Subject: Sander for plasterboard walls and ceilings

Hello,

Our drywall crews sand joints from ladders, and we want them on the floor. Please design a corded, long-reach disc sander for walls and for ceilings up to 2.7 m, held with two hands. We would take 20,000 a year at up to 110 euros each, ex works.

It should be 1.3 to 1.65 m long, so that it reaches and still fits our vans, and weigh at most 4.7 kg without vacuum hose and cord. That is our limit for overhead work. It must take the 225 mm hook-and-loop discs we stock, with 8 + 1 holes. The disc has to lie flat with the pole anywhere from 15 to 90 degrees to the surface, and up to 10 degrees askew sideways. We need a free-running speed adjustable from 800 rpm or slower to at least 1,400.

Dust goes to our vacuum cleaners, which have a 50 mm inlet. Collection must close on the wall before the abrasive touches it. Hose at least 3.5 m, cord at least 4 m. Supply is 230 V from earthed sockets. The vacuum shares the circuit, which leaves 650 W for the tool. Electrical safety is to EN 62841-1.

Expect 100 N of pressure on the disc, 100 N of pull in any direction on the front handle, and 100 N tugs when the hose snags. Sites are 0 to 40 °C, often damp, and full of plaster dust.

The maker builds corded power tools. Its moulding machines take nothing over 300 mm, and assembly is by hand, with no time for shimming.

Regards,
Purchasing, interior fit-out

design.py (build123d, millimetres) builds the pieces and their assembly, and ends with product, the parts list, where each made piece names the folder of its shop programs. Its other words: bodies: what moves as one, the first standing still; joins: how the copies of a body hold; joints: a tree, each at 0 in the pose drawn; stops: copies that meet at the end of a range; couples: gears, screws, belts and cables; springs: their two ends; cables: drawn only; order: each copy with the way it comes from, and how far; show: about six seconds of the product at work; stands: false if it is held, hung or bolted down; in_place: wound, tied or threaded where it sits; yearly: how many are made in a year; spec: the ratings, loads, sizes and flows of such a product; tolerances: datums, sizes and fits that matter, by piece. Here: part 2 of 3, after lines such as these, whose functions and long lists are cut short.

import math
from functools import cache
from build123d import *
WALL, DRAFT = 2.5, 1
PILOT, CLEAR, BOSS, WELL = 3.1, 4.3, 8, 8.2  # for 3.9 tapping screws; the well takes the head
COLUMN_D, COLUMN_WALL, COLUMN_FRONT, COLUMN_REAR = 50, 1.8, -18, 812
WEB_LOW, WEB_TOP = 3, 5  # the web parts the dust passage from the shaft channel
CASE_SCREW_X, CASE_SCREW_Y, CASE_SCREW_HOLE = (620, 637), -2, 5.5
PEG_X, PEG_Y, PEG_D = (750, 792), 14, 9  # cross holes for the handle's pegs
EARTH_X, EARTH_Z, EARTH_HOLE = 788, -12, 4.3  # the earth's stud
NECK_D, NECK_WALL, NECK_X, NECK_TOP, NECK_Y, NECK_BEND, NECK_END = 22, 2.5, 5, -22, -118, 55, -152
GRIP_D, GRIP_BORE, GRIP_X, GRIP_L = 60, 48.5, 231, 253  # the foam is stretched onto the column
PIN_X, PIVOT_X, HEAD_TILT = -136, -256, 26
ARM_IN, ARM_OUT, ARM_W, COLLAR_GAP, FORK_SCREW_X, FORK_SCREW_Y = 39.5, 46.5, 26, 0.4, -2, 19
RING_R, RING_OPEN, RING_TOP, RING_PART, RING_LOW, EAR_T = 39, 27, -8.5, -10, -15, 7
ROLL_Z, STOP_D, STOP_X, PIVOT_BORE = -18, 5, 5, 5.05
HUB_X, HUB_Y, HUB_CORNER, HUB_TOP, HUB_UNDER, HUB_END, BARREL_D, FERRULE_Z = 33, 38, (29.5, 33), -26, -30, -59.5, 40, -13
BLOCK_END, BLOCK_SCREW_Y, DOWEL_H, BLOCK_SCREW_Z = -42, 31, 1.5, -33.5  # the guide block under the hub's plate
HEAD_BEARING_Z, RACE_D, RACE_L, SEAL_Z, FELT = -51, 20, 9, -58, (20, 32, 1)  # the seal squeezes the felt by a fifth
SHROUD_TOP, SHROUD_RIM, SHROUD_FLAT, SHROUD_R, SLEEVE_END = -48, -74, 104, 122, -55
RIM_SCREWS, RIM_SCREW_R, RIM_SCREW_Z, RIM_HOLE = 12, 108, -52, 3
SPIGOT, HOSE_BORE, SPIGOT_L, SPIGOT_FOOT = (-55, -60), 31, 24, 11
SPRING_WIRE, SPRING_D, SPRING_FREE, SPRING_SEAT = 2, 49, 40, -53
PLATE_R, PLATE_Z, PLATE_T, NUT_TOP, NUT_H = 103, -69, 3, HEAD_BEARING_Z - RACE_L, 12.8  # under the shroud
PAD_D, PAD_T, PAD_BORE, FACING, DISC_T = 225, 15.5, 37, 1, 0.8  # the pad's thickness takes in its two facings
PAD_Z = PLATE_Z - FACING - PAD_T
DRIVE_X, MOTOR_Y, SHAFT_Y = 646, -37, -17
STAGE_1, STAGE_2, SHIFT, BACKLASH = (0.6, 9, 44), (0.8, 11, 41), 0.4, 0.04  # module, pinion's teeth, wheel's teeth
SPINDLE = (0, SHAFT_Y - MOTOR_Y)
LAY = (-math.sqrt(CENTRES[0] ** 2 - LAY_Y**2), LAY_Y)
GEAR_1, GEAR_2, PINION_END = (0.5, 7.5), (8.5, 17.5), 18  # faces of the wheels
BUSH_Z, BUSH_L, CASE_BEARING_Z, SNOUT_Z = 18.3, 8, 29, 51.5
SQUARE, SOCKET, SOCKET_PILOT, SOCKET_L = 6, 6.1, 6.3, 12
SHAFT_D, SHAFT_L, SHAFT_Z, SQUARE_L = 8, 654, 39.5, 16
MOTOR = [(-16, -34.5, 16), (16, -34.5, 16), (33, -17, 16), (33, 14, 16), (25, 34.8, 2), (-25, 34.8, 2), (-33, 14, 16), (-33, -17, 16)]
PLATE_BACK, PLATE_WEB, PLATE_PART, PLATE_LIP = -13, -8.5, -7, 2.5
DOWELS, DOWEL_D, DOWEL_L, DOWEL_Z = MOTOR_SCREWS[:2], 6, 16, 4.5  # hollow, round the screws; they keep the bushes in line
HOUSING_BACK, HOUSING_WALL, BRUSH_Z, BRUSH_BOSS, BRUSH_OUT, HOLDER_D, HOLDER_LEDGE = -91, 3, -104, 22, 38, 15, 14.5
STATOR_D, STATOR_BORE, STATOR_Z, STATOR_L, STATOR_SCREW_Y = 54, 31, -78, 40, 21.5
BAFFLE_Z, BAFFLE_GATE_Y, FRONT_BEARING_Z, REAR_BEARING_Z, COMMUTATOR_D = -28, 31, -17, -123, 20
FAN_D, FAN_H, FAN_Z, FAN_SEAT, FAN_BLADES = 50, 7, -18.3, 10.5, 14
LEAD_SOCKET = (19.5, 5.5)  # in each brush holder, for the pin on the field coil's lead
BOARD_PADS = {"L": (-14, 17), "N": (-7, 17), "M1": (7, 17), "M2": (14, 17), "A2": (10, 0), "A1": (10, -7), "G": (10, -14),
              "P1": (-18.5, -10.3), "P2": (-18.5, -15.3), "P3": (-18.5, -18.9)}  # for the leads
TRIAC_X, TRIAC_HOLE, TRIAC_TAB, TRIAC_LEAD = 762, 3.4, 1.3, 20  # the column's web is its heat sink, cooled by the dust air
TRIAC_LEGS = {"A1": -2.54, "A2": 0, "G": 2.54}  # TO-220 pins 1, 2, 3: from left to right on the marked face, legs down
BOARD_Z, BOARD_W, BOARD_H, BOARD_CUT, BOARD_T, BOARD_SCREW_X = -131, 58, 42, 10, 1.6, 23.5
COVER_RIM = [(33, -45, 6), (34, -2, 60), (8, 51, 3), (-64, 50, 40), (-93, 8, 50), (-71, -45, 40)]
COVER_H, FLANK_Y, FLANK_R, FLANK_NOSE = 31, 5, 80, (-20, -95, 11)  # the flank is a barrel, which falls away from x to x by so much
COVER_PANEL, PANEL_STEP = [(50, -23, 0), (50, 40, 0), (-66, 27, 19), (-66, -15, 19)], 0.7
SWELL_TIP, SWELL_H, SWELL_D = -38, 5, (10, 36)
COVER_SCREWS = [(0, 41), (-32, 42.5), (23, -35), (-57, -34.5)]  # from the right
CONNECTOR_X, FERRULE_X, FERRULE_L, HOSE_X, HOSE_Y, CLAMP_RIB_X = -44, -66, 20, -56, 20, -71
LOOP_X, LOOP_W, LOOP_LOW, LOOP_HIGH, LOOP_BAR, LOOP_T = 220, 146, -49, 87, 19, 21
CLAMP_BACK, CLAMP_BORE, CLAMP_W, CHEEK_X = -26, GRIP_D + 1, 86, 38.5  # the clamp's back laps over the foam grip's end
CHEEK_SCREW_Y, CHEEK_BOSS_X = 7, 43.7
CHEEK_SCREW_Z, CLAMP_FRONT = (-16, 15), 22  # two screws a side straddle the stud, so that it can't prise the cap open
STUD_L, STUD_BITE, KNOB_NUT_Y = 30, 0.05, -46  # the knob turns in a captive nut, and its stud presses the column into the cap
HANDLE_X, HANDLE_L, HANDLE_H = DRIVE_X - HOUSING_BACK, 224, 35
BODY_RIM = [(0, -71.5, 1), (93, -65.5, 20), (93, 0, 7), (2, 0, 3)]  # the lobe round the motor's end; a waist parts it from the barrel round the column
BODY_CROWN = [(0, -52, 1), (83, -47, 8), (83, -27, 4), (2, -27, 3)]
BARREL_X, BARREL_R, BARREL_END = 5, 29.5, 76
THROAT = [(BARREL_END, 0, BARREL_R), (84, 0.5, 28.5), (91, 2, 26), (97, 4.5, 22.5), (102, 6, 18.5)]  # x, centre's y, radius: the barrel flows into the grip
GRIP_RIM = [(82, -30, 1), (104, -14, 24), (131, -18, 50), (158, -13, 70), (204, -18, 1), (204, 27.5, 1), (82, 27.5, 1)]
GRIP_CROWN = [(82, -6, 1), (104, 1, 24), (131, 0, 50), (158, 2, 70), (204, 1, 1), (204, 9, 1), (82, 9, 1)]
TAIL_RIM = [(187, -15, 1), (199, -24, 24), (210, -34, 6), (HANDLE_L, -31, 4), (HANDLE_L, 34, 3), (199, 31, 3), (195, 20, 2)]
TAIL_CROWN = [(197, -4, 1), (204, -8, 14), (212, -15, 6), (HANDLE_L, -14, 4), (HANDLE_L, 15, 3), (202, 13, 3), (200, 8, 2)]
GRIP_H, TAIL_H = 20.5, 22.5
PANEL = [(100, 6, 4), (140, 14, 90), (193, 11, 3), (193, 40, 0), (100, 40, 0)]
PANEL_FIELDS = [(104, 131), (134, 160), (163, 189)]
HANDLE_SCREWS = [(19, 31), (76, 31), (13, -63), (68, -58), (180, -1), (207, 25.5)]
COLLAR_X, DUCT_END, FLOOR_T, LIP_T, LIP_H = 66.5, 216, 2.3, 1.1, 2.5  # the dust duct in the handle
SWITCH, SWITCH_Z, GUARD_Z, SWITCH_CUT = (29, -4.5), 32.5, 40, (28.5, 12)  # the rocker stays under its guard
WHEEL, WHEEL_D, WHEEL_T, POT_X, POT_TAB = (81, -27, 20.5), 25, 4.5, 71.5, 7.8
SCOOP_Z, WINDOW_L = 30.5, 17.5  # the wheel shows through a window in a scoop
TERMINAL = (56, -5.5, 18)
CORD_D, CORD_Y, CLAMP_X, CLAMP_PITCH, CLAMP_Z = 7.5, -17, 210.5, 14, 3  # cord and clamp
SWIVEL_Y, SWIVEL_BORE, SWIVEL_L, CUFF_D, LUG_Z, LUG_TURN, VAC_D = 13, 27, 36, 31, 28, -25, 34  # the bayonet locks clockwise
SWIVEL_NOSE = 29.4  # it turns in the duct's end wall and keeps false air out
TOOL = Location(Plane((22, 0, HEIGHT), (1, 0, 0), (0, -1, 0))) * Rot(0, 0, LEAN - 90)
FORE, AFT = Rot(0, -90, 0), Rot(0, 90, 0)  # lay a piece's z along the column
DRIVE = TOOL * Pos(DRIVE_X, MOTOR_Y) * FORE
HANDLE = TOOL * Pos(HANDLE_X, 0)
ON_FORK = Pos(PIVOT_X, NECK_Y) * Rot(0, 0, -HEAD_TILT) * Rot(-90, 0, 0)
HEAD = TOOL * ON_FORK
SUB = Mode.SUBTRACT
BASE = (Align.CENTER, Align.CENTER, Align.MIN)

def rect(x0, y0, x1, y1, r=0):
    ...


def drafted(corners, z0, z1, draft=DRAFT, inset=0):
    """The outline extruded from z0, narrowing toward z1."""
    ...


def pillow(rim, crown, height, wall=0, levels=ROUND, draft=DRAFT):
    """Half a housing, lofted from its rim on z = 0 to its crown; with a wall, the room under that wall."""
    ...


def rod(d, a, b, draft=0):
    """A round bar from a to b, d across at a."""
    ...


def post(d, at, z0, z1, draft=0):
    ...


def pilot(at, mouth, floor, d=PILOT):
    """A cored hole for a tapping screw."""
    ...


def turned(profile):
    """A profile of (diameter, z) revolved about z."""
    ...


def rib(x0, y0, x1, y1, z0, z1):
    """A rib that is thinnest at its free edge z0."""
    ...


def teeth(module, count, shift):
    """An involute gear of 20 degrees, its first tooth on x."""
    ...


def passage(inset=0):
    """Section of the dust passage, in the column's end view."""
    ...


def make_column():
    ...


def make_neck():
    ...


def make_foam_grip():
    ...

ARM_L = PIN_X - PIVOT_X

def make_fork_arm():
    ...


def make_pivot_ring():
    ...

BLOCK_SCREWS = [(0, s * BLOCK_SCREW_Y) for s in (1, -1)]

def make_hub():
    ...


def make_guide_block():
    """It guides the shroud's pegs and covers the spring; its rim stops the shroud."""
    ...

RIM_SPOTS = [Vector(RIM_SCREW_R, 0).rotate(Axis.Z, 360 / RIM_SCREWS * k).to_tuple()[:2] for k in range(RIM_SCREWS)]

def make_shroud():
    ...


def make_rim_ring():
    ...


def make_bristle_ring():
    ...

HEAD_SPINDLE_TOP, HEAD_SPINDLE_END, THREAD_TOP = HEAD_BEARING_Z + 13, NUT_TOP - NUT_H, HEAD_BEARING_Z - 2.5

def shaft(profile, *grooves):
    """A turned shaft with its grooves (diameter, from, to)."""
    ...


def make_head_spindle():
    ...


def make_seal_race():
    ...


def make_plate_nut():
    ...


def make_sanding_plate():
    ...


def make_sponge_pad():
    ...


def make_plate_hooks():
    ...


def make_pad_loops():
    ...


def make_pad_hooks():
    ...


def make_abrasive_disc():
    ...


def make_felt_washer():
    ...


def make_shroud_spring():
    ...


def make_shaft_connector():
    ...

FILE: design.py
def make_fan_baffle():
    with BuildPart() as baffle:
        add(drafted(MOTOR, BAFFLE_Z, BAFFLE_Z + 2, 2, HOUSING_WALL + 0.4))
        add(post(36, (0, 0), BAFFLE_Z - 1, BAFFLE_Z + 3), mode=SUB)
        add(drafted(rect(-40, BAFFLE_GATE_Y, 40, 40), BAFFLE_Z, BAFFLE_Z + 3, -2), mode=SUB)  # this edge leaves room for the gate's stub
        add([post(3.6, (s * x, y), BAFFLE_Z + 1, PLATE_WEB - 0.1, 0.8) for s in (1, -1) for x, y in ((19, 26), (9, -27.2))])  # legs up to the gear plate
    return baffle.part

def make_armature():
    front, rear, seat = FRONT_BEARING_Z, REAR_BEARING_Z + 7, 8.005  # k5
    with BuildPart() as armature:
        add(shaft([(seat, REAR_BEARING_Z), (seat, rear), (10.5, rear), (10.5, BRUSH_Z - 7), (COMMUTATOR_D, BRUSH_Z - 7), (COMMUTATOR_D, BRUSH_Z + 9), (14, BRUSH_Z + 11),
                   (26, STATOR_Z - 7), (27, STATOR_Z), (STATOR_BORE - 1, STATOR_Z), (STATOR_BORE - 1, STATOR_Z + STATOR_L), (27, STATOR_Z + STATOR_L), (26, -30), (14, -27),
                   (14, FAN_Z - FAN_H), (FAN_SEAT, FAN_Z - FAN_H), (FAN_SEAT, front), (seat, front), (seat, front + 7), (7.2, front + 8), (7.2, -0.5)]))
        extrude(Pos(0, 0, -0.5) * teeth(*STAGE_1[:2], SHIFT), GEAR_1[1] + 1, (0, 0, 1))
    return armature.part


def make_fan():
    with BuildPart() as fan:
        add([post(FAN_D, (0, 0), 1.5, 0, DRAFT), post(FAN_SEAT + 4.5, (0, 0), 1.5, FAN_H, DRAFT)])
        add([Rot(0, 0, 360 / FAN_BLADES * k) * drafted(rect(13, -0.7, FAN_D / 2 - 0.5, 0.7), 1.5, FAN_H) for k in range(FAN_BLADES)])
        add(post(FAN_SEAT - 0.08, (0, 0), -1, FAN_H + 1), mode=SUB)
    return fan.part


def make_stator():
    with BuildPart() as stator:
        add(ring(STATOR_BORE, STATOR_D, STATOR_L))
        with BuildSketch(Plane.XY.offset(-8)):  # field coils
            Circle(24)
            Circle(STATOR_BORE / 2 + 1.5, mode=SUB)
            Rectangle(16, STATOR_D, mode=SUB)
        extrude(amount=STATOR_L + 16)
        add([post(CLEAR, (0, s * STATOR_SCREW_Y), -1, STATOR_L + 1) for s in (1, -1)], mode=SUB)
    return stator.part


BRUSH_SEAT = 31.3  # the brush pieces stand along z, from the motor's axis


def make_brush_holder():
    with BuildPart() as holder:
        add(turned([(0, 12), (11, 12), (11, HOLDER_LEDGE), (HOLDER_D, HOLDER_LEDGE), (HOLDER_D, BRUSH_OUT - 0.5), (12, BRUSH_OUT - 0.5), (12, BRUSH_SEAT), (0, BRUSH_SEAT)]))
        Box(8.1, 5.1, 2 * BRUSH_OUT, mode=SUB)
        add(rod(1.6, (-HOLDER_D, *LEAD_SOCKET[::-1]), (HOLDER_D, *LEAD_SOCKET[::-1])), mode=SUB)
    return holder.part


def make_carbon_brush():
    with BuildPart() as brush:
        add([drafted(rect(-4, -2.5, 4, 2.5), 9, 21.7, 0), post(4.4, (0, 0), 21.7, BRUSH_SEAT)])  # carbon and pressed spring
        Cylinder(COMMUTATOR_D / 2, 10, rotation=(0, 90, 0), mode=SUB)
    return brush.part


def make_brush_cap():
    with BuildPart() as cap:
        add(post(12, (0, 0), BRUSH_SEAT, BRUSH_OUT - 1))
        with Locations((0, 0, BRUSH_OUT - 1)):
            Box(9, 1.6, 4, mode=SUB)
    return cap.part


def make_speed_board():
    with BuildPart() as board:
        with BuildSketch() as plan:
            Rectangle(BOARD_W, BOARD_H)
            chamfer(plan.vertices(), BOARD_CUT)
            with GridLocations(2 * BOARD_SCREW_X, 0, 2, 1):
                Circle(CLEAR / 2, mode=SUB)
            with Locations(*(BOARD_PADS[name] for name in ("L", "N", "M1", "M2", "A1", "A2", "G"))):
                Circle(0.8, mode=SUB)
        extrude(amount=BOARD_T)
    return board.part


# Shells, drawn as left halves: the left ones take the screws' threads, the right ones their heads


def screw_bosses(screws, skin, side):
    """Bosses up to the skin. On the right each widens round a well for the head."""
    if side > 0:
        return [post(BOSS, at, 0, 40, -0.6) & skin for at in screws]
    return [post(WELL + 3.2, at, 0, 40, -0.6) & skin for at in screws]


def screw_wells(screws, grow=0):
    return [post(WELL + 2 * grow, at, 4 - grow, 40, -0.6) for at in screws]


def screw_holes(screws, room, side):
    if side > 0:
        return [pilot(at, 0, 40) & room for at in screws]
    return screw_wells(screws) + [post(CLEAR, at, 0, 5) for at in screws]


def handed(part, side):
    return part if side > 0 else part.mirror(Plane.XY)


def cover_flank(inset):
    (start, end, fall), r = FLANK_NOSE, FLANK_R - inset
    side = [Edge.make_tangent_arc((start, 0, r), (-1, 0, 0), (end, 0, r - fall)), *Wire.make_polygon([(end, 0, r - fall), (end, 0, 0), (50, 0, 0), (50, 0, r), (start, 0, r)], close=False).edges()]
    return Pos(0, FLANK_Y, COVER_H - FLANK_R) * Rot(180, 0, 0) * Solid.revolve(Face(Wire(side)), 360, Axis.X)


def cover_swell(wall):
    """A cone over the column, whose crest sinks into the panel toward the head."""
    (tip_d, back_d), crest = SWELL_D, COVER_H + 2 * PANEL_STEP
    tip, back = Vector(SWELL_TIP, FLANK_Y, crest - 0.5 - tip_d / 2), Vector(42, FLANK_Y, crest + SWELL_H - back_d / 2)
    return Solid.make_cone(tip_d / 2 - wall, back_d / 2 - wall, (back - tip).length, Plane(tip, (0, 1, 0), back - tip))


@cache
def cover_body(wall=0):
    with BuildPart() as body:
        add([cover_flank(wall), cover_swell(wall)])
        if not wall:
            add([cover_flank(-PANEL_STEP * k) & drafted(COVER_PANEL, 20, 40, 8, 3 * (k - 1) - 1) for k in (1, 2)])  # raised panel, in two steps
        add(drafted(COVER_RIM, -0.5 * bool(wall), 45, 1.5, wall), mode=Mode.INTERSECT)
    return body.part


def cover_ports():
    """Half-round openings in the rim: column, neck, hose and sheath."""
    return [rod(COLUMN_D, (COLUMN_FRONT - 0.2, 0, 0), (70, 0, 0)), rod(NECK_D + 0.2, (NECK_X, -20, 0), (NECK_X, -80, 0)),
            rod(HOSE_BORE + 3, (-60, HOSE_Y, 0), (-80, HOSE_Y, 0)), rod(39, (CLAMP_RIB_X - 3, HOSE_Y, 0), (-130, HOSE_Y, 0)),
            rod(17.2, (CLAMP_RIB_X - 3, SHAFT_Y, 0), (-130, SHAFT_Y, 0))]


def cover(side):
    skin, bearing = cover_body(1), CONNECTOR_X - 4
    with BuildPart() as shell:
        add(cover_body())
        add(cover_body(WALL), mode=SUB)
        ribs = [rib(x - 0.8, y0, x + 0.8, y1, 0, COVER_H) for x, y0, y1 in ((-14, -60, 60), (bearing + 5.2, -60, 60), (bearing - 5.2, -60, 0), (CLAMP_RIB_X, -60, 60))]
        ribs += [rib(bearing - 5, SHAFT_Y + y - 0.8, bearing + 5, SHAFT_Y + y + 0.8, 0, COVER_H) for y in (-10, 0, 10)]
        add([fin & skin for fin in ribs] + screw_bosses(COVER_SCREWS, skin, side))
        add([rod(28, (bearing - 4.2, SHAFT_Y, 0), (bearing + 4.2, SHAFT_Y, 0)), rod(23, (-35, SHAFT_Y, 0), (-60, SHAFT_Y, 0))], mode=SUB)  # bearing 6001, with 0.4 of end play
        add([rod(14, (-60, SHAFT_Y, 0), (-80, SHAFT_Y, 0)), rod(HOSE_BORE + 0.6, (-40, HOSE_Y, 0), (-50, HOSE_Y, 0))], mode=SUB)
        for port in cover_ports():
            add(port, mode=SUB)
        add(screw_holes(COVER_SCREWS, cover_body(WALL), side), mode=SUB)
    return handed(shell.part, side)


def make_left_cover():
    return cover(1)


def make_right_cover():
    return cover(-1)


def guide_bodies(wall):
    """The dust guide's two overlapping tubes: the passage's D, which narrows both ways from the flange, and the hose's round."""
    d_at = lambda z, inset: Pos(0, 0, z) * passage(inset + wall).outer_wire()
    if wall:
        return [Solid.make_loft([d_at(-11, 0.1), d_at(23.4 - wall, 0.45)], ruled=True), post(HOSE_BORE - 2 * wall - 0.4, (0, HOSE_Y), 63, 1 + wall, 0.8)]
    return [Solid.make_loft([d_at(0, 0.05), d_at(-10, 0.15)], ruled=True), Solid.make_loft([d_at(0, -1.6), d_at(2, -1.5)], ruled=True),
            Solid.make_loft([d_at(2, -0.1), d_at(23.6, 0.1)], ruled=True), post(HOSE_BORE + 1.2, (0, HOSE_Y), 0, 62, 0.8)]


def make_dust_guide():
    with BuildPart() as guide:
        add(guide_bodies(0))
        add(guide_bodies(1.2), mode=SUB)
    return guide.part


@cache
def switch_body(wall=0):
    """Lobe and barrel."""
    circles = [Wire(Edge.make_circle(r - wall, Plane((x, y, 0), (0, 0, -1), (1, 0, 0)))) for x, y, r in [(0, 0, BARREL_R), *THROAT]]
    barrel = Solid.make_loft(circles[:2], ruled=True).fuse(Solid.make_loft(circles[1:]))
    return pillow(BODY_RIM, BODY_CROWN, HANDLE_H, wall).fuse(barrel & drafted(rect(BARREL_X, -60, 120, 60), -0.5 * (wall > 0), 45, DRAFT, wall))


@cache
def handle_body(wall=0):
    return switch_body(wall).fuse(handle_grip(wall), pillow(TAIL_RIM, TAIL_CROWN, TAIL_H, wall))


@cache
def handle_grip(wall=0):
    return pillow(GRIP_RIM, GRIP_CROWN, GRIP_H, wall)


def handle_ports():
    """Openings in the rim: column, cooling air, swivel and cord guard."""
    end = COLUMN_REAR - HANDLE_X
    column = rod(COLUMN_D - 0.06, (-30, 0, 0), (end, 0, 0)) & drafted(rect(-40, WEB_LOW, end + 1, 40), -1, 26, 0)  # the screws squeeze it
    return [column, rod(60, (-30, MOTOR_Y, 0), (8, MOTOR_Y, 0)), rod(CUFF_D + 0.4, (HANDLE_L - 4, SWIVEL_Y, 0), (HANDLE_L + 40, SWIVEL_Y, 0)),
            rod(12, (HANDLE_L - 4, CORD_Y, 0), (HANDLE_L + 40, CORD_Y, 0))]


def handle_notch():
    """Room for the motor housing's brush bridge."""
    return Pos(0, MOTOR_Y) * Rot(0, 0, 90) * drafted([(-24, 7, 0), (24, 7, 0), (0, -37.9, BRUSH_BOSS / 2 + 0.7)], 20, 40, -DRAFT)

def handle_windows(side):
    vents = [drafted(rect(49, y - 1.7, 76, y + 1.7, 0.6), 22, 40, -DRAFT) for y in (-41, -48)]
    x, y, z = WHEEL
    window = drafted(rect(x - 0.6, y - WINDOW_L / 2, x + WHEEL_T + 0.6, y + WINDOW_L / 2, 1), z + 6, 40, -DRAFT)
    scoop = drafted(rect(x - 6, y - 11, x + 14, y + 11, 5), SCOOP_Z, 40, -25)
    ticks = [drafted(rect(x - 5, y + k - 0.6, x - 2, y + k + 0.6), SCOOP_Z - 0.4, SCOOP_Z + 1, -DRAFT) for k in (-6, -2, 2, 6)]
    return vents + [window, scoop, *ticks] * (side > 0)


def left_rooms(grow=0):
    """Inside the left shell: room for the thumb wheel, and the hollows under the switch's guard and its legend field."""
    (x, y, z), (sx, sy), r = WHEEL, SWITCH, WHEEL_D / 2 + 0.6 + grow
    wheel = Location(Plane.YZ) * drafted([(y - r - 0.5, 5, 0), (y - r + 0.1, z + r, r - 0.2), (y + r - 0.1, z + r, r - 0.2), (y + r + 0.5, 5, 0)], x - 2, x + WHEEL_T + 2, 0)
    wheel &= drafted(rect(x - 1.2, y - 20, x + WHEEL_T + 1.2, y + 20), 5, 40, 0.6, -grow)
    legend = drafted(rect(sx - 9.5, sy - 19, sx + 16, sy - 10.5, 1), 20, HANDLE_H - WALL + grow, DRAFT, -grow)
    return [wheel, round_switch(35 + 2 * grow, 18 + 2 * grow, 1.5, 20, SWITCH_Z - 2.4 + grow, DRAFT), legend]


def round_switch(length, width, r, z0, z1, draft):
    x, y = SWITCH
    return drafted(rect(x - length / 2, y - width / 2, x + length / 2, y + width / 2, r), z0, z1, draft)


def switch_well():
    return round_switch(32, 16, 1, SWITCH_Z, GUARD_Z + 1, -3)

def along_floor(x0, x1, low, high):
    """A strip along the dust duct's floor, from low to high over its top face."""
    end = COLUMN_REAR - HANDLE_X
    top = lambda x: WEB_TOP - 0.2 - 6.3 * (x - end) / (DUCT_END - end)
    return [(x, top(x) + y, 0) for x, y in ((x0, low), (x1, low), (x1, high), (x0, high))]


def duct_ribs():
    """The duct's floor and end wall, and the collar that closes round the column's end."""
    end, under_web = COLUMN_REAR - HANDLE_X, WEB_LOW - 2.2
    return [drafted(along_floor(end + 1, DUCT_END, -FLOOR_T, 0), 0, HANDLE_H, -0.6), rib(DUCT_END - 0.6, -3.6, DUCT_END + 1.2, 40, 0, HANDLE_H),
            rib(COLLAR_X, under_web, COLLAR_X + 1.6, 40, 0, HANDLE_H), rib(end + 0.35, under_web, end + 2.2, 40, 0, HANDLE_H),
            rib(COLLAR_X + 0.5, under_web + 0.2, end + 1.7, WEB_LOW - 0.4, 0, HANDLE_H)]


FLOOR_SEAMS = [(78, HANDLE_SCREWS[4][0] - 5), (HANDLE_SCREWS[4][0] + 5, DUCT_END - 2)]


def duct_lips():
    """The left shell laps over the right along both seams of the duct."""
    roof = rect(96, 23.6, 193, 24.9)
    lips = [drafted(along_floor(x0, x1, -LIP_T - 0.05, -0.05), 0, -LIP_H) for x0, x1 in FLOOR_SEAMS]
    return [*lips, drafted(roof, 0, -LIP_H, 4), rib(95.5, 23.5, 193.5, 26, 0, 10) & handle_grip(2)]


def duct_rebates():
    return [drafted(along_floor(x0 - 0.3, x1 + 0.3, -LIP_T - 0.1, 1), 0, LIP_H + 0.2) for x0, x1 in FLOOR_SEAMS]


def dial_slot():
    """For the potentiometer's bush and its tab."""
    _, y, z = WHEEL
    bush = [(8, y - 3.9, 0), (z + 3.6, y - 3.6, 3.5), (z + 3.6, y + 3.6, 3.5), (8, y + 3.9, 0)]
    tab = [(z, y - 1.65, 0), (z + POT_TAB + 0.6, y - 1.5, 0), (z + POT_TAB + 0.6, y + 1.5, 0), (z, y + 1.65, 0)]
    return [Pos(POT_X, 0) * FORE * drafted(slot, -3, 1, 0) for slot in (bush, tab)]


def dial_finger():
    """Reaches over from the right shell and shuts that slot under the bush"""
    _, y, z = WHEEL
    return [rib(POT_X + 0.3, y - 3.2, POT_X + 1.7, y + 3.2, 3.6 - z, HANDLE_H - 2), rib(POT_X + 1, y - 0.7, POT_X + 5, y + 0.7, 8 - z, HANDLE_H - 2)]


def grip_zone():
    return drafted(PANEL, -0.4, 30, -2) - handle_grip(1)


@cache
def handle_blank(side):
    """A handle shell before the recess for its soft panel."""
    skin, end, (sx, sy) = handle_body(1), COLUMN_REAR - HANDLE_X, SWITCH
    with BuildPart() as shell:
        add(handle_body())
        add([switch_body(-1.2) & drafted(rect(x - 4, -30, x + 4, 40, 2), 0, HANDLE_H - 0.5, 2) for x in (57, 69)])  # bands, which fade into the lobe
        if side > 0:
            add([round_switch(41, 24, 3, 24, GUARD_Z, 5), drafted(rect(sx - 12.5, sy - 21, sx + 19, sy - 9, 2), 26, HANDLE_H + 0.5, 3)])  # guard and legend field
        add([post(BOSS + 1.5, at, 0, 13 if side > 0 else 4, DRAFT) for at in HANDLE_SCREWS[:2]])
        add(handle_body(WALL), mode=SUB)
        ribs = duct_ribs()
        if side > 0:
            ribs += [rib(POT_X + 0.2, WHEEL[1] - 10, POT_X + 1.8, WHEEL[1] + 10, 9, HANDLE_H), post(6, TERMINAL[:2], TERMINAL[2], 40, -DRAFT)]
            ribs += [drafted(rect(POT_X + 1, WHEEL[1] - 15, POT_X + 22, WHEEL[1] + 15, 3), SCOOP_Z - 2.2, 40, -5)]  # behind the scoop
            ribs += [post(6.5, (CLAMP_X, CORD_Y + s * CLAMP_PITCH / 2), CLAMP_Z, 40, -0.6) for s in (1, -1)] + [rib(CLAMP_X - 1, CORD_Y - 6, CLAMP_X + 1, CORD_Y + 6, CLAMP_Z, 30)]
        add([fin & skin for fin in ribs] + screw_bosses(HANDLE_SCREWS, skin, side))
        duct = extrude(Pos(end - 1, 0) * AFT * passage(), 4, (1, 0, 0), mode=Mode.PRIVATE) & drafted(rect(0, WEB_TOP - 0.2, 99, 40), -1, 26, 0.6)
        add([*handle_ports(), duct, rod(SWIVEL_NOSE + 0.4, (214.5, SWIVEL_Y, 0), (220, SWIVEL_Y, 0)), handle_notch()], mode=SUB)
        for window in handle_windows(side) + left_rooms() * (side > 0):
            add(window, mode=SUB)
        for x, play in zip(PEG_X, (0.15, 0.75)):  # the front peg seats in the column's hole by its taper; the rear one has room for their pitch
            add(post(PEG_D - play, (x - HANDLE_X, PEG_Y), 14.5, 40, -0.6) & skin)
            add(post(4.5, (x - HANDLE_X, PEG_Y), 14, 22, 0.6), mode=SUB)
        if side < 0:
            add(dial_finger())
            add(duct_rebates(), mode=SUB)
        else:
            add(duct_lips())
            add([switch_well(), round_switch(*SWITCH_CUT, 0, 28, GUARD_Z, 0), *dial_slot()], mode=SUB)
            add([pilot((CLAMP_X, CORD_Y + s * CLAMP_PITCH / 2), CLAMP_Z, 30, 2.3) & handle_body(WALL) for s in (1, -1)], mode=SUB)
            add([pilot(TERMINAL[:2], TERMINAL[2], TERMINAL[2] + 8, 1.7), *(pilot(at, 0, 11) for at in HANDLE_SCREWS[:2])], mode=SUB)
        add(screw_holes(HANDLE_SCREWS[2 * (side > 0):], handle_body(WALL), side), mode=SUB)
    return shell.part


def handle_shell(side):
    with BuildPart() as shell:
        add(handle_blank(side))
        add(grip_zone(), mode=SUB)
    return handed(shell.part, side)


def make_left_shell():
    return handle_shell(1)


def make_right_shell():
    return handle_shell(-1)


def grip_panel(side):
    with BuildPart() as panel:
        add(handle_grip(-0.6))
        add(grip_zone(), mode=Mode.INTERSECT)
        for x0, x1 in PANEL_FIELDS:
            add((drafted(PANEL, 6, 30, -3, 3) & drafted(rect(x0, 0, x1, 23, 1), 6, 30, -3)) - handle_grip(-0.2), mode=SUB)
    return handed(panel.part, side)


def make_left_grip_panel():
    return grip_panel(1)


def make_right_grip_panel():
    return grip_panel(-1)


def make_thumb_wheel():
    with BuildPart() as wheel:
        add(post(WHEEL_D, (0, 0), 0, WHEEL_T, DRAFT))
        add([Rot(0, 0, 12 * k) * post(1.4, (WHEEL_D / 2, 0), -1, WHEEL_T + 1, -DRAFT) for k in range(30)], mode=SUB)
        add(post(WHEEL_D - 5.5, (0, 0), -1, WHEEL_T - 2, DRAFT) - post(10, (0, 0), -1, WHEEL_T, -DRAFT), mode=SUB)
        add(post(5.95, (0, 0), -1, WHEEL_T + 1) - drafted(rect(-4, 1.5, 4, 4), -2, 9, 0), mode=SUB)  # 6 mm D shaft
    return wheel.part


def make_cord_clamp():
    with BuildPart() as clamp:
        add(drafted(rect(-3.5, -CLAMP_PITCH / 2 - 3.2, 3.5, CLAMP_PITCH / 2 + 3.2, 3.3), 0, 3, 2))
        for s in (1, -1):  # the sleeves come tight when the cord is squeezed
            add(post(6.2, (0, s * CLAMP_PITCH / 2), 0, -2 * CLAMP_Z, DRAFT))
            add(post(3.2, (0, s * CLAMP_PITCH / 2), -2 * CLAMP_Z, 3), mode=SUB)
    return clamp.part


GUARD_INSIDE = [(CORD_D, -6), (CORD_D, 54)]


def make_cord_guard():
    with BuildPart() as guard:
        add(turned([(16, -6), (16, -3.2), (12, -3.2), (12, 0.2), (16, 0.2), (16, 8), (11.5, 53), (10, 54), *GUARD_INSIDE[::-1]]))
    return guard.part


def bayonet_slots():
    """Each lets a lug in along z and then round, over a catch on a thin finger. The hose pulls on the solid flank across from it."""
    end, low, high = 19 * math.sin(math.radians(LUG_TURN)) - 2.6, LUG_Z - 2.7, LUG_Z + 2.7
    catch, finger, slit = 0.8, 1.6, 1.2
    slot = [(2.9, SWIVEL_L + 1, 0), (2.9, low, 1.5), (-1.8, low, 0), (-4.5, low + catch, 0.8), (-5.8, low, 0), (-5.8, low - finger, 0),
            (3.5, low - finger, 0.5), (3.5, low - finger - slit, 0.5), (-5.8 - slit, low - finger - slit, 0.5), (-5.8 - slit, low, 0),
            (end, low, 2.5), (end, high, 2.5), (-2.9, high, 1), (-2.9, SWIVEL_L + 1, 0)]
    return [Rot(0, 0, turn) * Location(Plane.YZ) * drafted(slot, 7, 25, -0.6, 0.05) for turn in (0, 180)]


SWIVEL_INSIDE = [(SWIVEL_BORE, -8.5), (SWIVEL_BORE + 0.3, 2.5), (CUFF_D, 4), (CUFF_D + 0.2, 13.8), (CUFF_D + 0.7, SWIVEL_L)]


def make_swivel():
    with BuildPart() as swivel:
        add(turned([(SWIVEL_NOSE, -8.4), (SWIVEL_NOSE, -6), (34.6, -5.9), (34.6, -3.4), (CUFF_D, -3.3), (CUFF_D, 0.3), (36, 0.4), (36, 18), (40, 21), (40, SWIVEL_L - 0.1), *SWIVEL_INSIDE[::-1]]))
        add(bayonet_slots(), mode=SUB)
    return swivel.part


VAC_SOCKET = 20
CUFF_END = SWIVEL_L + 4 + VAC_SOCKET
CUFF_INSIDE = [(SWIVEL_BORE, 14), (SWIVEL_BORE + 0.5, SWIVEL_L + 4), (VAC_D - 0.5, SWIVEL_L + 4), (VAC_D - 0.1, CUFF_END)]
ADAPTOR_FLANGE = (58, 24)


def make_hose_cuff():
    with BuildPart() as cuff:
        add(turned([(CUFF_D - 1, 14), (CUFF_D, 15), (CUFF_D, SWIVEL_L + 0.1), (41.5, SWIVEL_L + 0.6), (41.5, CUFF_END), *CUFF_INSIDE[::-1]]))
        add([rod(5, (s * 14.5, 0, LUG_Z), (s * 19, 0, LUG_Z), DRAFT) for s in (1, -1)])  # bayonet lugs
    return cuff.part


def make_vacuum_adaptor():
    with BuildPart() as adaptor:  # the cone fits a vacuum cleaner's 50 mm inlet
        add(turned([(VAC_D - 0.1, 0), (39.5, 0), (40, VAC_SOCKET + 2), ADAPTOR_FLANGE, (57.8, 27), (50.5, 27), (49, 68), (44.5, 68), (43.5, 26.5), (30, 23), (30, VAC_SOCKET), (VAC_D - 0.5, VAC_SOCKET)]))
    return adaptor.part


# Loop handle

LOOP = [(-LOOP_W / 2, LOOP_LOW, 23), (LOOP_W / 2, LOOP_LOW, 23), (LOOP_W / 2, LOOP_HIGH, 36), (-LOOP_W / 2, LOOP_HIGH, 36)]
LOOP_GAP, LOOP_HOLE_Y, CAP_T, CRADLE_BORE = 1, -20, 3.5, COLUMN_D + 0.4
CRADLE = [(-CLAMP_W / 2, -LOOP_GAP, 0), (-CLAMP_W / 2, -34.5, 29), (CLAMP_W / 2, -34.5, 29), (CLAMP_W / 2, -LOOP_GAP, 0)]


def loop_pockets():
    back, floor = -LOOP_T / 2 - 1, LOOP_T / 2 - 3.5
    grooves = [drafted(LOOP, back, floor, DRAFT, a) - drafted(LOOP, back - 1, floor + 1, -DRAFT, b) for a, b in ((2.8, 8.2), (10.6, 16))]
    ribs = [rib(x - 1, -60, x + 1, -20, back - 1, 12) for x in (-30, -6.3, 6.3, 30)] + [drafted(CRADLE, back - 1, 12, -DRAFT, -0.3), rib(-6, -60, 6, -39.5, back - 1, 12)]
    ribs += [rib(x - 1, 60, x + 1, 99, back - 1, 12) for x in (-28, 28)] + [rib(-90, y - 1, 90, y + 1, back - 1, 12) for y in (0, 42)]
    cradle = drafted(CRADLE, CLAMP_BACK - 1, floor, 0.8, 2.8) - post(COLUMN_D + 5.5, (0, 0), CLAMP_BACK - 2, 12, -0.6)
    nut = drafted(rect(-5.1, KNOB_NUT_Y, 5.1, KNOB_NUT_Y + 5.4), 5.9, back, -0.55)
    return [solid for room in (*(groove - ribs for groove in grooves), cradle, nut) for solid in room.solids()]


def loop_holes(beyond=1):
    """For the knob's stud, for the cheeks' screws, and a small one in each flank."""
    screws = [Compound([rod(5.5, (s * (CHEEK_X - 0.5), CHEEK_SCREW_Y, z), (s * (CHEEK_BOSS_X + 5 * beyond), CHEEK_SCREW_Y, z)) for z in CHEEK_SCREW_Z]) for s in (1, -1)]
    flanks = [rod(6, (s * (LOOP_W / 2 - 5), LOOP_HOLE_Y, 0), (s * (LOOP_W / 2 + beyond), LOOP_HOLE_Y, 0)) for s in (1, -1)]
    return [rod(6.4, (0, 1 - COLUMN_D / 2, 0), (0, LOOP_LOW - beyond, 0), -0.5), *screws, *flanks]


def cheeks():
    """The cap is screwed between them from the sides, on bosses."""
    y, left = CHEEK_SCREW_Y, []
    for z, end, corner in zip(CHEEK_SCREW_Z, (CLAMP_BACK + 1, CLAMP_FRONT), (0, 8)):
        tip = z + math.copysign(6.4, z)
        ear = Location(Plane.YZ) * drafted([(-3.5, 0, 0), (y + 9, 0, 0), (y + 8.6, end, 8), (-3.2, end, corner)], CHEEK_X - 1, CHEEK_BOSS_X, 0)
        boss = Location(Plane.YZ) * drafted([(y - 6.7, 0, 0), (y + 6.7, 0, 0), (y + 6.4, tip, 6.3), (y - 6.4, tip, 6.3)], CHEEK_X + 1, CHEEK_BOSS_X + 1, 0)
        left += [part & drafted(rect(CHEEK_X - 0.15, -20, x, 30), 0, 2 * z, 0.55) for part, x in ((ear, CLAMP_W / 2 - 0.7), (boss, CHEEK_BOSS_X + 0.15))]
    return left + [part.mirror(Plane.YZ) for part in left]


def make_loop_handle():
    with BuildPart() as loop:
        for z in (LOOP_T / 2, -LOOP_T / 2):
            add(drafted(LOOP, 0, z))
        for z in (LOOP_T / 2 + 1, -LOOP_T / 2 - 1):
            add(drafted(LOOP, 0, z, -DRAFT, LOOP_BAR), mode=SUB)
        fillet(loop.edges().group_by(Axis.Z)[-1], 6.5)
        fillet(loop.edges().group_by(Axis.Z)[0], 1.2)
        add([drafted(CRADLE, 0, z, 0.8) for z in (LOOP_T / 2 - 0.1, CLAMP_BACK)] + cheeks())
        for z in (LOOP_T, -LOOP_T):
            add(post(CRADLE_BORE, (0, 0), 0, z, -0.55), mode=SUB)
        add(post(CLAMP_BORE, (0, 0), 0.1 - LOOP_T / 2, CLAMP_BACK - 1, -DRAFT), mode=SUB)
        add(loop_pockets(), mode=SUB)
        add(Location(Plane.YZ) * drafted([(-6, CLAMP_BACK, 0), (-36, CLAMP_BACK - 1, 0), (-36, CLAMP_BACK + 8, 0)], -CLAMP_W, CLAMP_W, 0), mode=SUB)  # the cuff is shorter underneath
        add(loop_holes(), mode=SUB)
    return loop.part


def cap_casting():
    front, boss_top = -LOOP_T / 2, CHEEK_SCREW_Y + 6.5
    with BuildPart() as cap:  # built with z away from the column, and y toward the tail
        add(drafted(rect(-13, -7, 13, 13, 8), 26, 40, 8))  # hump
        fillet(cap.edges().group_by(Axis.Z)[-1], 4)
        shell = rod(CLAMP_BORE + 2 * CAP_T, (0, -40, 0), (0, 40, 0))
        add(shell & drafted(rect(-40, front, 40, -CLAMP_BACK), LOOP_GAP, 45, 1.5))
        add(shell & drafted(rect(-40, -CLAMP_FRONT, 40, 0), LOOP_GAP, boss_top, 1.5))  # tongues carry the front bosses
        add([drafted(rect(s * 20, -z - 5.5, s * CHEEK_X, -z + 5.5, 2), LOOP_GAP, boss_top, 1.5) for s in (1, -1) for z in CHEEK_SCREW_Z])  # bosses for the cheeks' screws
        add([rod(CLAMP_BORE, (0, -40, 0), (0, 40, 0)), drafted(rect(-8, -2, 8, 4, 2.5), 26, 36.5, 8)], mode=SUB)
        add([rod(CLAMP_BORE + 1, (0, front, 0), (0, -front, 0)) & drafted(rect(-40, k - 2.2, 40, k + 2.2), 32, LOOP_GAP, 2) for k in (-7, 8)])  # ribs bear on the column
        add(rod(COLUMN_D, (0, -20, 0), (0, 20, 0)), mode=SUB)
    return cap.part


def make_loop_cap():
    with BuildPart() as cap:
        add(cap_casting())
        add([rod(5, (s * 27, -z, CHEEK_SCREW_Y), (s * (CHEEK_X + 1), -z, CHEEK_SCREW_Y)) for s in (1, -1) for z in CHEEK_SCREW_Z], mode=SUB)  # M5
    return cap.part


# Bought parts


def ring(bore, outside, length):
    with BuildPart() as part:
        with BuildSketch():
            Circle(outside / 2)
            Circle(bore / 2, mode=SUB)
        extrude(amount=length)
    return part.part


def bearing(bore, outside, width):
    between = bore + 0.32 * (outside - bore)
    return ring(bore, between, width), ring(between + 0.6, outside, width)


def shaft_circlip(thick, lugs, width, hole, wide, groove, gap):
    """DIN 471, sprung into its groove."""
    inner, across = groove / 2, (gap + wide) / 2
    with BuildPart() as clip:
        with BuildSketch() as flat:
            with Locations((0, 0.2 * width)):
                Circle(inner + 0.8 * width)
            with GridLocations(2 * across, 0, 2, 1), Locations((0, -0.6 * inner)):
                Rectangle(wide, inner + lugs, align=(Align.CENTER, Align.MAX))
            Circle(inner + lugs, mode=Mode.INTERSECT)
            Circle(inner, mode=SUB)
            Rectangle(gap, inner + 2 * lugs, align=(Align.CENTER, Align.MAX), mode=SUB)
            fillet(flat.vertices(), 0.15 * width)
            with GridLocations(2 * across, 0, 2, 1), Locations((0, -math.sqrt((inner + lugs - hole) ** 2 - across**2))):
                Circle(hole / 2, mode=SUB)
        extrude(amount=thick)
    return clip.part


def bore_circlip(thick, lugs, width, hole, groove, gap):
    """DIN 472, sprung into its groove."""
    outer = groove / 2
    reach, across = outer - lugs + hole, gap / 2 + hole
    turn = math.asin(across / reach)
    with BuildPart() as clip:
        with BuildSketch() as flat:
            Circle(outer + width)
            with Locations((0, -0.2 * width)):
                Circle(outer - 0.8 * width, mode=SUB)
            with Locations(Rot(0, 0, math.degrees(turn))), Locations((-gap / 4, -outer)):
                Rectangle(2 * hole + gap / 2, 2 * lugs)
            mirror(about=Plane.YZ)
            Circle(outer, mode=Mode.INTERSECT)
            Rectangle(gap, groove, align=(Align.CENTER, Align.MAX), mode=SUB)
            fillet(flat.vertices(), 0.2 * width)
            with GridLocations(2 * across, 0, 2, 1), Locations((0, -reach * math.cos(turn))):
                Circle(hole / 2, mode=SUB)
        extrude(amount=thick)
    return clip.part


def hexagon_nut(d, flats, high):
    with BuildPart() as nut:
        with BuildSketch():
            RegularPolygon(flats / 2, 6, major_radius=False)
        extrude(amount=high)
        add(turned([(d, 0), (flats, 0), (1.2 * flats, flats * 0.08), (1.2 * flats, high - flats * 0.08), (flats, high), (d, high)]), mode=Mode.INTERSECT)
    return nut.part


def screw(d, length, head, high, point=0):
    """Pan head with a cross recess; a tapping screw has a point."""
    tip = [(d, point - length), (0.2 * d, -length)] if point else [(d, 0.12 * d - length), (0.77 * d, -length)]
    with BuildPart() as part:
        add(turned([(0, high), (0.62 * head, high), (head, 0.45 * high), (head, 0), (d, 0), *tip, (0, -length)]))
        with Locations((0, 0, high)):
            Box(0.5 * head, 0.2 * d, high, mode=SUB)
            Box(0.2 * d, 0.5 * head, high, mode=SUB)
    return part.part


def tapping(d, length):
    return screw(d, length, 1.9 * d, 0.83 * d, 0.8 * d)


def make_pivot_screw():
    with BuildPart() as part:  # ISO 2342: a plain shank with a slot, and a thread at its tip
        add(turned([(0, 0), (4.4, 0), (5, -0.3), (5, -13.4), (3.8, -14), (0, -14)]))
        Box(6, 0.8, 3, mode=SUB)
    return part.part


def make_case_dowel():
    with BuildPart() as pin:
        add(ring(DOWEL_D - 1.5, DOWEL_D, DOWEL_L))
        Box(0.6, DOWEL_D, DOWEL_L, align=(Align.CENTER, Align.MIN, Align.MIN), mode=SUB)
    return pin.part


def make_star_knob():
    with BuildPart() as knob:  # DIN 6336, 25
        add(turned([(0, -STUD_L), (4.8, -STUD_L), (6, 0.6 - STUD_L), (6, 0), (12, 0), (12, 6), (25, 8.5), (25, 14), (22, 16), (0, 16)]))
        with PolarLocations(14.5, 7):
            Cylinder(4.2, 40, mode=SUB)
    return knob.part


def make_cheek_screw():
    with BuildPart() as part:  # ISO 4762
        add(turned([(0, 5), (7.7, 5), (8.5, 4.5), (8.5, 0), (5, 0), (5, -11.4), (3.8, -12), (0, -12)]))
        with BuildSketch(Plane.XY.offset(5)):
            RegularPolygon(2, 6, major_radius=False)
        extrude(amount=-2.75, mode=SUB)
    return part.part


def tube(rings):
    """A hose or sheath through rings of (plane, bore, outside)."""
    circle = lambda plane, d: Wire(Edge.make_circle(d / 2, plane))
    skins = [Solid.make_loft([circle(r[0], r[k]) for r in rings], ruled=True) for k in (1, 2)]
    walls = [face for skin in skins for face in skin.faces() if face.geom_type != GeomType.PLANE]
    return Solid(Shell(walls + [Face(circle(p, d), [circle(p, bore)]) for p, bore, d in (rings[0], rings[-1])])).fix()


def square_to(path, length):
    way = path.tangent_at(length, position_mode=PositionMode.LENGTH)
    return Plane(path.position_at(length, position_mode=PositionMode.LENGTH), way.cross(Vector(0, 0, 1)), way)


def on_fork(*spot):
    return (ON_FORK * Pos(*spot)).position


HEAD_AXIS = on_fork(0, 0, 1) - on_fork(0, 0, 0)
HOSE_WAY = [(-77, HOSE_Y, 0), (-140, 26, 4), (-189, 26, 16), (-231, 8, 32), (-264, -26, 47), (-284, -59, 56), on_fork(*SPIGOT, SHROUD_TOP + SPIGOT_L + 2)]


def make_head_hose():
    path, cuff = Edge.make_spline(HOSE_WAY, [(-1, 0, 0), -HEAD_AXIS]), (HOSE_BORE - 0.8, HOSE_BORE + 3)
    count = round(path.length / 7.5)
    rings = [(square_to(path, path.length * (k + f) / count), d - 2.4, d) for k in range(count) for f, d in ((0, 33.5), (0.3, 36.5), (0.7, 36.5))][1:]
    first, last = square_to(path, 0), square_to(path, path.length)
    with BuildPart() as hose:
        add(tube([(first.offset(HOSE_WAY[0][0] - HOSE_X), *cuff), (first, *cuff), *rings, (last, *cuff), (last.offset(SPIGOT_L - SPIGOT_FOOT + 1.8), *cuff)]), clean=False)
    return hose.part

def make_hose_clip():
    with BuildPart() as clip:  # it closes on the hose and the spigot's foot
        add([post(HOSE_BORE + 7, (0, 0), 0, 13), drafted(rect(-25, -6, -15, 6, 2), 0, 13, 0)])
        add(post(HOSE_BORE + 3, (0, 0), -1, 14), mode=SUB)
    return clip.part


def make_cover_ferrule():
    groove = FERRULE_X - CLAMP_RIB_X
    with BuildPart() as ferrule:
        add(turned([(9, 3.5), (12, 3.5), (12, 0), (17, 0), (17, groove - 1.1), (14, groove - 1.1), (14, groove + 1.1), (17, groove + 1.1), (17, FERRULE_L), (9, FERRULE_L)]))  # the core's collar slides in its mouth
    return ferrule.part


def make_hub_ferrule():
    with BuildPart() as ferrule:
        add([Pos(0, 0, -14) * ring(9, 14, 14), hexagon_nut(9, 17, 5)])  # M14 x 1.5
    return ferrule.part


def make_core_end():
    with BuildPart() as end:  # the flexible shaft's swaged square
        add([post(SHAFT_D, (0, 0), 0, 30), post(11, (0, 0), SQUARE_L, SQUARE_L + 2.5)])
        add(post(12, (0, 0), 0, SQUARE_L) - drafted(rect(-SQUARE / 2, -SQUARE / 2, SQUARE / 2, SQUARE / 2), -1, 20, 0), mode=SUB)
    return end.part


VAC_L = 84

def make_vacuum_hose():
    crests = [(d, 22 + 4 * k + z) for k in range(15) for d, z in ((VAC_D, 0), (VAC_D, 1.4), (VAC_D - 3, 2.2), (VAC_D - 3, 3.2))]
    outside = [(VAC_D, 0), *crests, (VAC_D, VAC_L - 2), (VAC_D, VAC_L)]
    with BuildPart() as hose:
        add(turned(outside + [(d - 2.4, z) for d, z in outside[::-1]]))
    return hose.part


def make_switch_housing():
    length, width = SWITCH_CUT
    with BuildPart() as housing:
        add([drafted(rect(-15.5, -7.5, 15.5, 7.5, 1), 0, 2, 8), drafted(rect(-length / 2, -width / 2, length / 2, width / 2), 0, -12.5, 0, 0.15)])
        with BuildSketch(Plane.XZ):  # snap wedges
            Polygon((length / 2 - 0.2, -2.4), (length / 2 + 0.5, -2.5), (length / 2 - 0.2, -8), align=None)
            mirror(about=Plane.YZ)
        extrude(amount=2.5, both=True)
        add([drafted(rect(-12, -5, 12, 5), -5, 3, 0), rod(1.3, (0, -5.6, 1), (0, 5.6, 1))], mode=SUB)
        add([drafted(rect(x - 0.4, -2.4, x + 0.4, 2.4), -12, -20, 0) for x in (0, 9)])  # tabs
    return housing.part


def make_switch_rocker():
    with BuildPart() as rocker:
        with BuildSketch(Plane.XZ):
            Polygon((0, 2.2), (11, 4), (11.2, -2), (-11.2, -2), (-11, 4), align=None)
        extrude(amount=4.8, both=True)
        add(rod(1.2, (0, -5.5, 0), (0, 5.5, 0)))
    return rocker.part


def make_pot_body():
    with BuildPart() as body:
        add([post(16.5, (0, 0), -8.5, 0), post(7, (0, 0), 0, 7), drafted(rect(-7, -12.5, 7, 0), -3.3, -1.9, 0)])
        add([drafted(rect(x - 1.1, -17.5, x + 1.1, -9), -3.7, -3.2, 0) for x in (-5, 0, 5)])  # lugs
        add(drafted(rect(-1.4, POT_TAB - 0.6, 1.4, POT_TAB + 0.3), 0, 1.8, 0))  # tab against turning
        add(post(6.1, (0, 0), -1.5, 8), mode=SUB)
    return body.part


def make_pot_shaft():
    with BuildPart() as spindle:
        add(post(6, (0, 0), -1.4, 15))
        add(drafted(rect(-4, 1.5, 4, 4), WHEEL[0] - POT_X, 16, 0), mode=SUB)
    return spindle.part


def make_triac():
    with BuildPart() as triac:  # TO-220, its insulated tab on z = 0; the leads are soldered to wires and sleeved
        add([drafted(rect(-2.8, -5, 13, 5), 0, TRIAC_TAB, 0), drafted(rect(4, -5, 13, 5), 0, 4.5, 0)])
        add([rod(0.8, (13, y, 2.7), (TRIAC_LEAD, y, 2.7)) for y in TRIAC_LEGS.values()])
        add(post(3.7, (0, 0), -1, 2), mode=SUB)
    return triac.part


def make_terminal_strip():
    with BuildPart() as strip:
        Box(5, 13, 2.5, align=BASE)
        with GridLocations(0, 8, 1, 2):
            Box(16.5, 7, 6.4, align=BASE)
            with GridLocations(8.4, 0, 2, 1):
                Cylinder(3, 13, align=BASE)
        add([post(2.7, (0, 0), 0, 20), post(4.4, (0, 0), 2.5, 20), *(rod(2.8, (-9, y, 3.4), (9, y, 3.4)) for y in (-4, 4))], mode=SUB)
    return strip.part


def make_earth_terminal():
    with BuildPart() as terminal:
        add([post(8, (0, 0), 0, 0.8), drafted(rect(0, -2, 9, 2), 0, 0.8, 0), rod(3.6, (6, 0, 1.8), (11, 0, 1.8))])
        add(post(4.3, (0, 0), -1, 2), mode=SUB)
    return terminal.part


def make_mains_plug():
    with BuildPart() as plug:  # CEE 7/7
        add(turned([(0, 0), (11, 0), (15, 22), (37, 34), (37, 56), (0, 56)]))
        add([post(4.8, (x, 0), 56, 75) for x in (-9.5, 9.5)])
    return plug.part


def at(frame, *spot):
    return list((frame * Pos(*spot)).position)


def way(frame, *vector):
    return list((frame * Pos(*vector)).position - frame.position)


def bearing_to(a, b):
    return math.degrees(math.atan2(b[1] - a[1], b[0] - a[0]))


# The gears stand in mesh
LAY_TURN = bearing_to(LAY, SPINDLE)
SHAFT_TURN = bearing_to(SPINDLE, LAY) + 180 / STAGE_2[2]
ROTOR_TURN = bearing_to((0, 0), LAY) + 180 / STAGE_1[1] + (bearing_to(LAY, (0, 0)) - LAY_TURN) * STAGE_1[2] / STAGE_1[1]
LAYSHAFT = DRIVE * Pos(*LAY) * Rot(0, 0, LAY_TURN)
SHAFT = DRIVE * Pos(*SPINDLE) * Rot(0, 0, SHAFT_TURN)
COUPLING = SHAFT * Pos(0, 0, DRIVE_X - CONNECTOR_X) * Rot(180, 0, 0)
FLIP = Rot(180, 0, 0)
BRUSHES = [DRIVE * Pos(0, 0, BRUSH_Z) * side for side in (AFT, FORE)]
BOARD = DRIVE * Pos(0, 0, BOARD_Z) * Rot(0, 180, 0)
TRIAC = TOOL * Pos(TRIAC_X, WEB_LOW) * Rot(90, 0, 0)
COLUMN_SCREWS = [TOOL * Pos(x, CASE_SCREW_Y) * side * Pos(0, 0, COLUMN_D / 2) for side in (Rot(0, 0, 0), FLIP) for x in CASE_SCREW_X]
POT = HANDLE * Pos(POT_X, *WHEEL[1:]) * AFT * Rot(0, 0, 90)
ROCKER = HANDLE * Pos(*SWITCH, SWITCH_Z)
STRIP = HANDLE * Pos(*TERMINAL) * FLIP
EARTH = TOOL * Pos(EARTH_X, WEB_LOW, EARTH_Z) * Rot(90, 0, 0)
CLAMP = HANDLE * Pos(CLAMP_X, CORD_Y, -CLAMP_Z) * FLIP
LOOP_AT = TOOL * Pos(LOOP_X, 0) * FORE
CAP = LOOP_AT * Rot(-90, 0, 0)
ARMS = [TOOL * Pos(PIN_X, NECK_Y) * side for side in (Rot(0, 0, 0), FLIP)]
COIL = Pos(60, -120, 0)
ADAPTOR = COIL * Pos(250, -190, 29) * Rot(0, 0, -10) * AFT
PLUG = Pos(470, 200, 18.5) * FORE

if __name__ == "__main__":
    inner_608, outer_608 = bearing(8, 22, 7)
    inner_6200, outer_6200 = bearing(10, 30, 9)
    inner_6001, outer_6001 = bearing(12, 28, 8)
    inner_6002, outer_6002 = bearing(15, 32, 9)
    arm, bush, pivot, core_end, cheek_screw = make_fork_arm(), ring(6, 10, BUSH_L), make_pivot_screw(), make_core_end(), make_cheek_screw()
    holder, brush, cap = make_brush_holder(), make_carbon_brush(), make_brush_cap()
    fork_screw, column_screw, shell_screw, cover_screw = screw(4, 14, 8, 3.1), screw(5, 12, 9.5, 3.7), tapping(3.9, 14), tapping(3.9, 16)
    case_screw, stator_screw, clamp_screw, rim_screw, m3_screw = tapping(3.9, 38), tapping(3.9, 50), tapping(2.9, 16), tapping(2.2, 13), screw(3, 8, 5.6, 2.4)
    assembly = Compound(children=[
        TOOL * make_column(),  # Column-1
        TOOL * Pos(NECK_X, 0) * make_neck(),  # Neck-1
        TOOL * Pos(GRIP_X, 0) * AFT * make_foam_grip(),  # Foam grip-1
        *[place * arm for place in ARMS],  # Fork arm
        ARMS[0] * Pos(0, 0, -15) * shaft([(6, 0), (6, 30)]),  # Holding pin-1
        *[place * Pos(FORK_SCREW_X, FORK_SCREW_Y, 7) * fork_screw for place in ARMS],  # Fork screw
        HEAD * make_pivot_ring(),  # Pivot ring-1
        *[place * Pos(-ARM_L, 0, ARM_OUT) * pivot for place in ARMS],  # Fork pivot
        *[HEAD * Pos(0, 0, ROLL_Z) * side * Pos(0, 0, RING_OPEN + EAR_T) * pivot for side in (AFT, FORE)],  # Hub pivot
        HEAD * make_hub(),  # Hub-1
        HEAD * make_guide_block(),  # Guide block-1
        *[HEAD * Pos(*spot, BLOCK_SCREW_Z) * FLIP * m3_screw for spot in BLOCK_SCREWS],  # Block screw
        HEAD * make_head_spindle(),  # Head spindle-1
        HEAD * Pos(0, 0, HEAD_BEARING_Z) * inner_6002,  # Head bearing inner-1
        HEAD * Pos(0, 0, HEAD_BEARING_Z) * outer_6002,  # Head bearing outer-1
        HEAD * Pos(0, 0, HEAD_BEARING_Z - 1.2) * bore_circlip(1.2, 5.4, 3.2, 2.5, 33.7, 6.6),  # Head bearing circlip-1
        HEAD * Pos(0, 0, SEAL_Z + 5) * make_felt_washer(),  # Felt washer-1
        HEAD * Pos(0, 0, SEAL_Z) * ring(20, 32, 5),  # Shaft seal-1
        HEAD * Pos(0, 0, NUT_TOP) * make_seal_race(),  # Seal race-1
        HEAD * Pos(0, 0, SPRING_SEAT) * make_shroud_spring(),  # Shroud spring-1
        HEAD * make_shroud(),  # Shroud-1
        HEAD * make_rim_ring(),  # Rim ring-1
        *[HEAD * Pos(*spot, RIM_SCREW_Z) * rim_screw for spot in RIM_SPOTS],  # Rim screw
        HEAD * make_bristle_ring(),  # Bristle ring-1
        HEAD * Pos(0, 0, SLEEVE_END - 1.75) * shaft_circlip(1.75, 6, 4.4, 2.5, 5, 37.5, 5.6),  # Shroud circlip-1
        HEAD * Pos(0, 0, NUT_TOP - NUT_H) * make_plate_nut(),  # Plate nut-1
        HEAD * Pos(0, 0, NUT_TOP) * make_sanding_plate(),  # Sanding plate-1
        HEAD * Pos(0, 0, PLATE_Z - FACING) * make_plate_hooks(),  # Plate hooks-1
        HEAD * Pos(0, 0, PLATE_Z - 2 * FACING) * make_pad_loops(),  # Pad loops-1
        HEAD * Pos(0, 0, PAD_Z + FACING) * make_sponge_pad(),  # Sponge pad-1
        HEAD * Pos(0, 0, PAD_Z) * make_pad_hooks(),  # Pad hooks-1
        HEAD * Pos(0, 0, PAD_Z - DISC_T) * make_abrasive_disc(),  # Abrasive disc-1
        TOOL * make_head_hose(),  # Head hose-1
        HEAD * Pos(*SPIGOT, SHROUD_TOP + SPIGOT_FOOT - 4) * make_hose_clip(),  # Hose clip-1
        TOOL * Pos(FERRULE_X, SHAFT_Y) * FORE * make_cover_ferrule(),  # Cover ferrule-1
        HEAD * Pos(0, 0, FERRULE_Z) * make_hub_ferrule(),  # Hub ferrule-1
        COUPLING * Pos(0, 0, -4) * FLIP * core_end,  # Core end-1
        HEAD * Pos(0, 0, HEAD_SPINDLE_TOP - 9.5) * core_end,  # Core end-2
        COUPLING * make_shaft_connector(),  # Shaft connector-1
        COUPLING * Pos(0, 0, -8) * inner_6001,  # Connector bearing inner-1
        COUPLING * Pos(0, 0, -8) * outer_6001,  # Connector bearing outer-1
        COUPLING * Pos(0, 0, -9) * shaft_circlip(1, 3.3, 1.8, 1.7, 3.4, 11.5, 3.3),  # Connector circlip-1
        TOOL * Pos(COLUMN_FRONT, 0) * FORE * make_dust_guide(),  # Dust guide-1
        TOOL * make_left_cover(),  # Left cover-1
        TOOL * make_right_cover(),  # Right cover-1
        *[TOOL * Pos(*spot, -4) * FLIP * cover_screw for spot in COVER_SCREWS],  # Cover screw
        LOOP_AT * make_loop_handle(),  # Loop handle-1
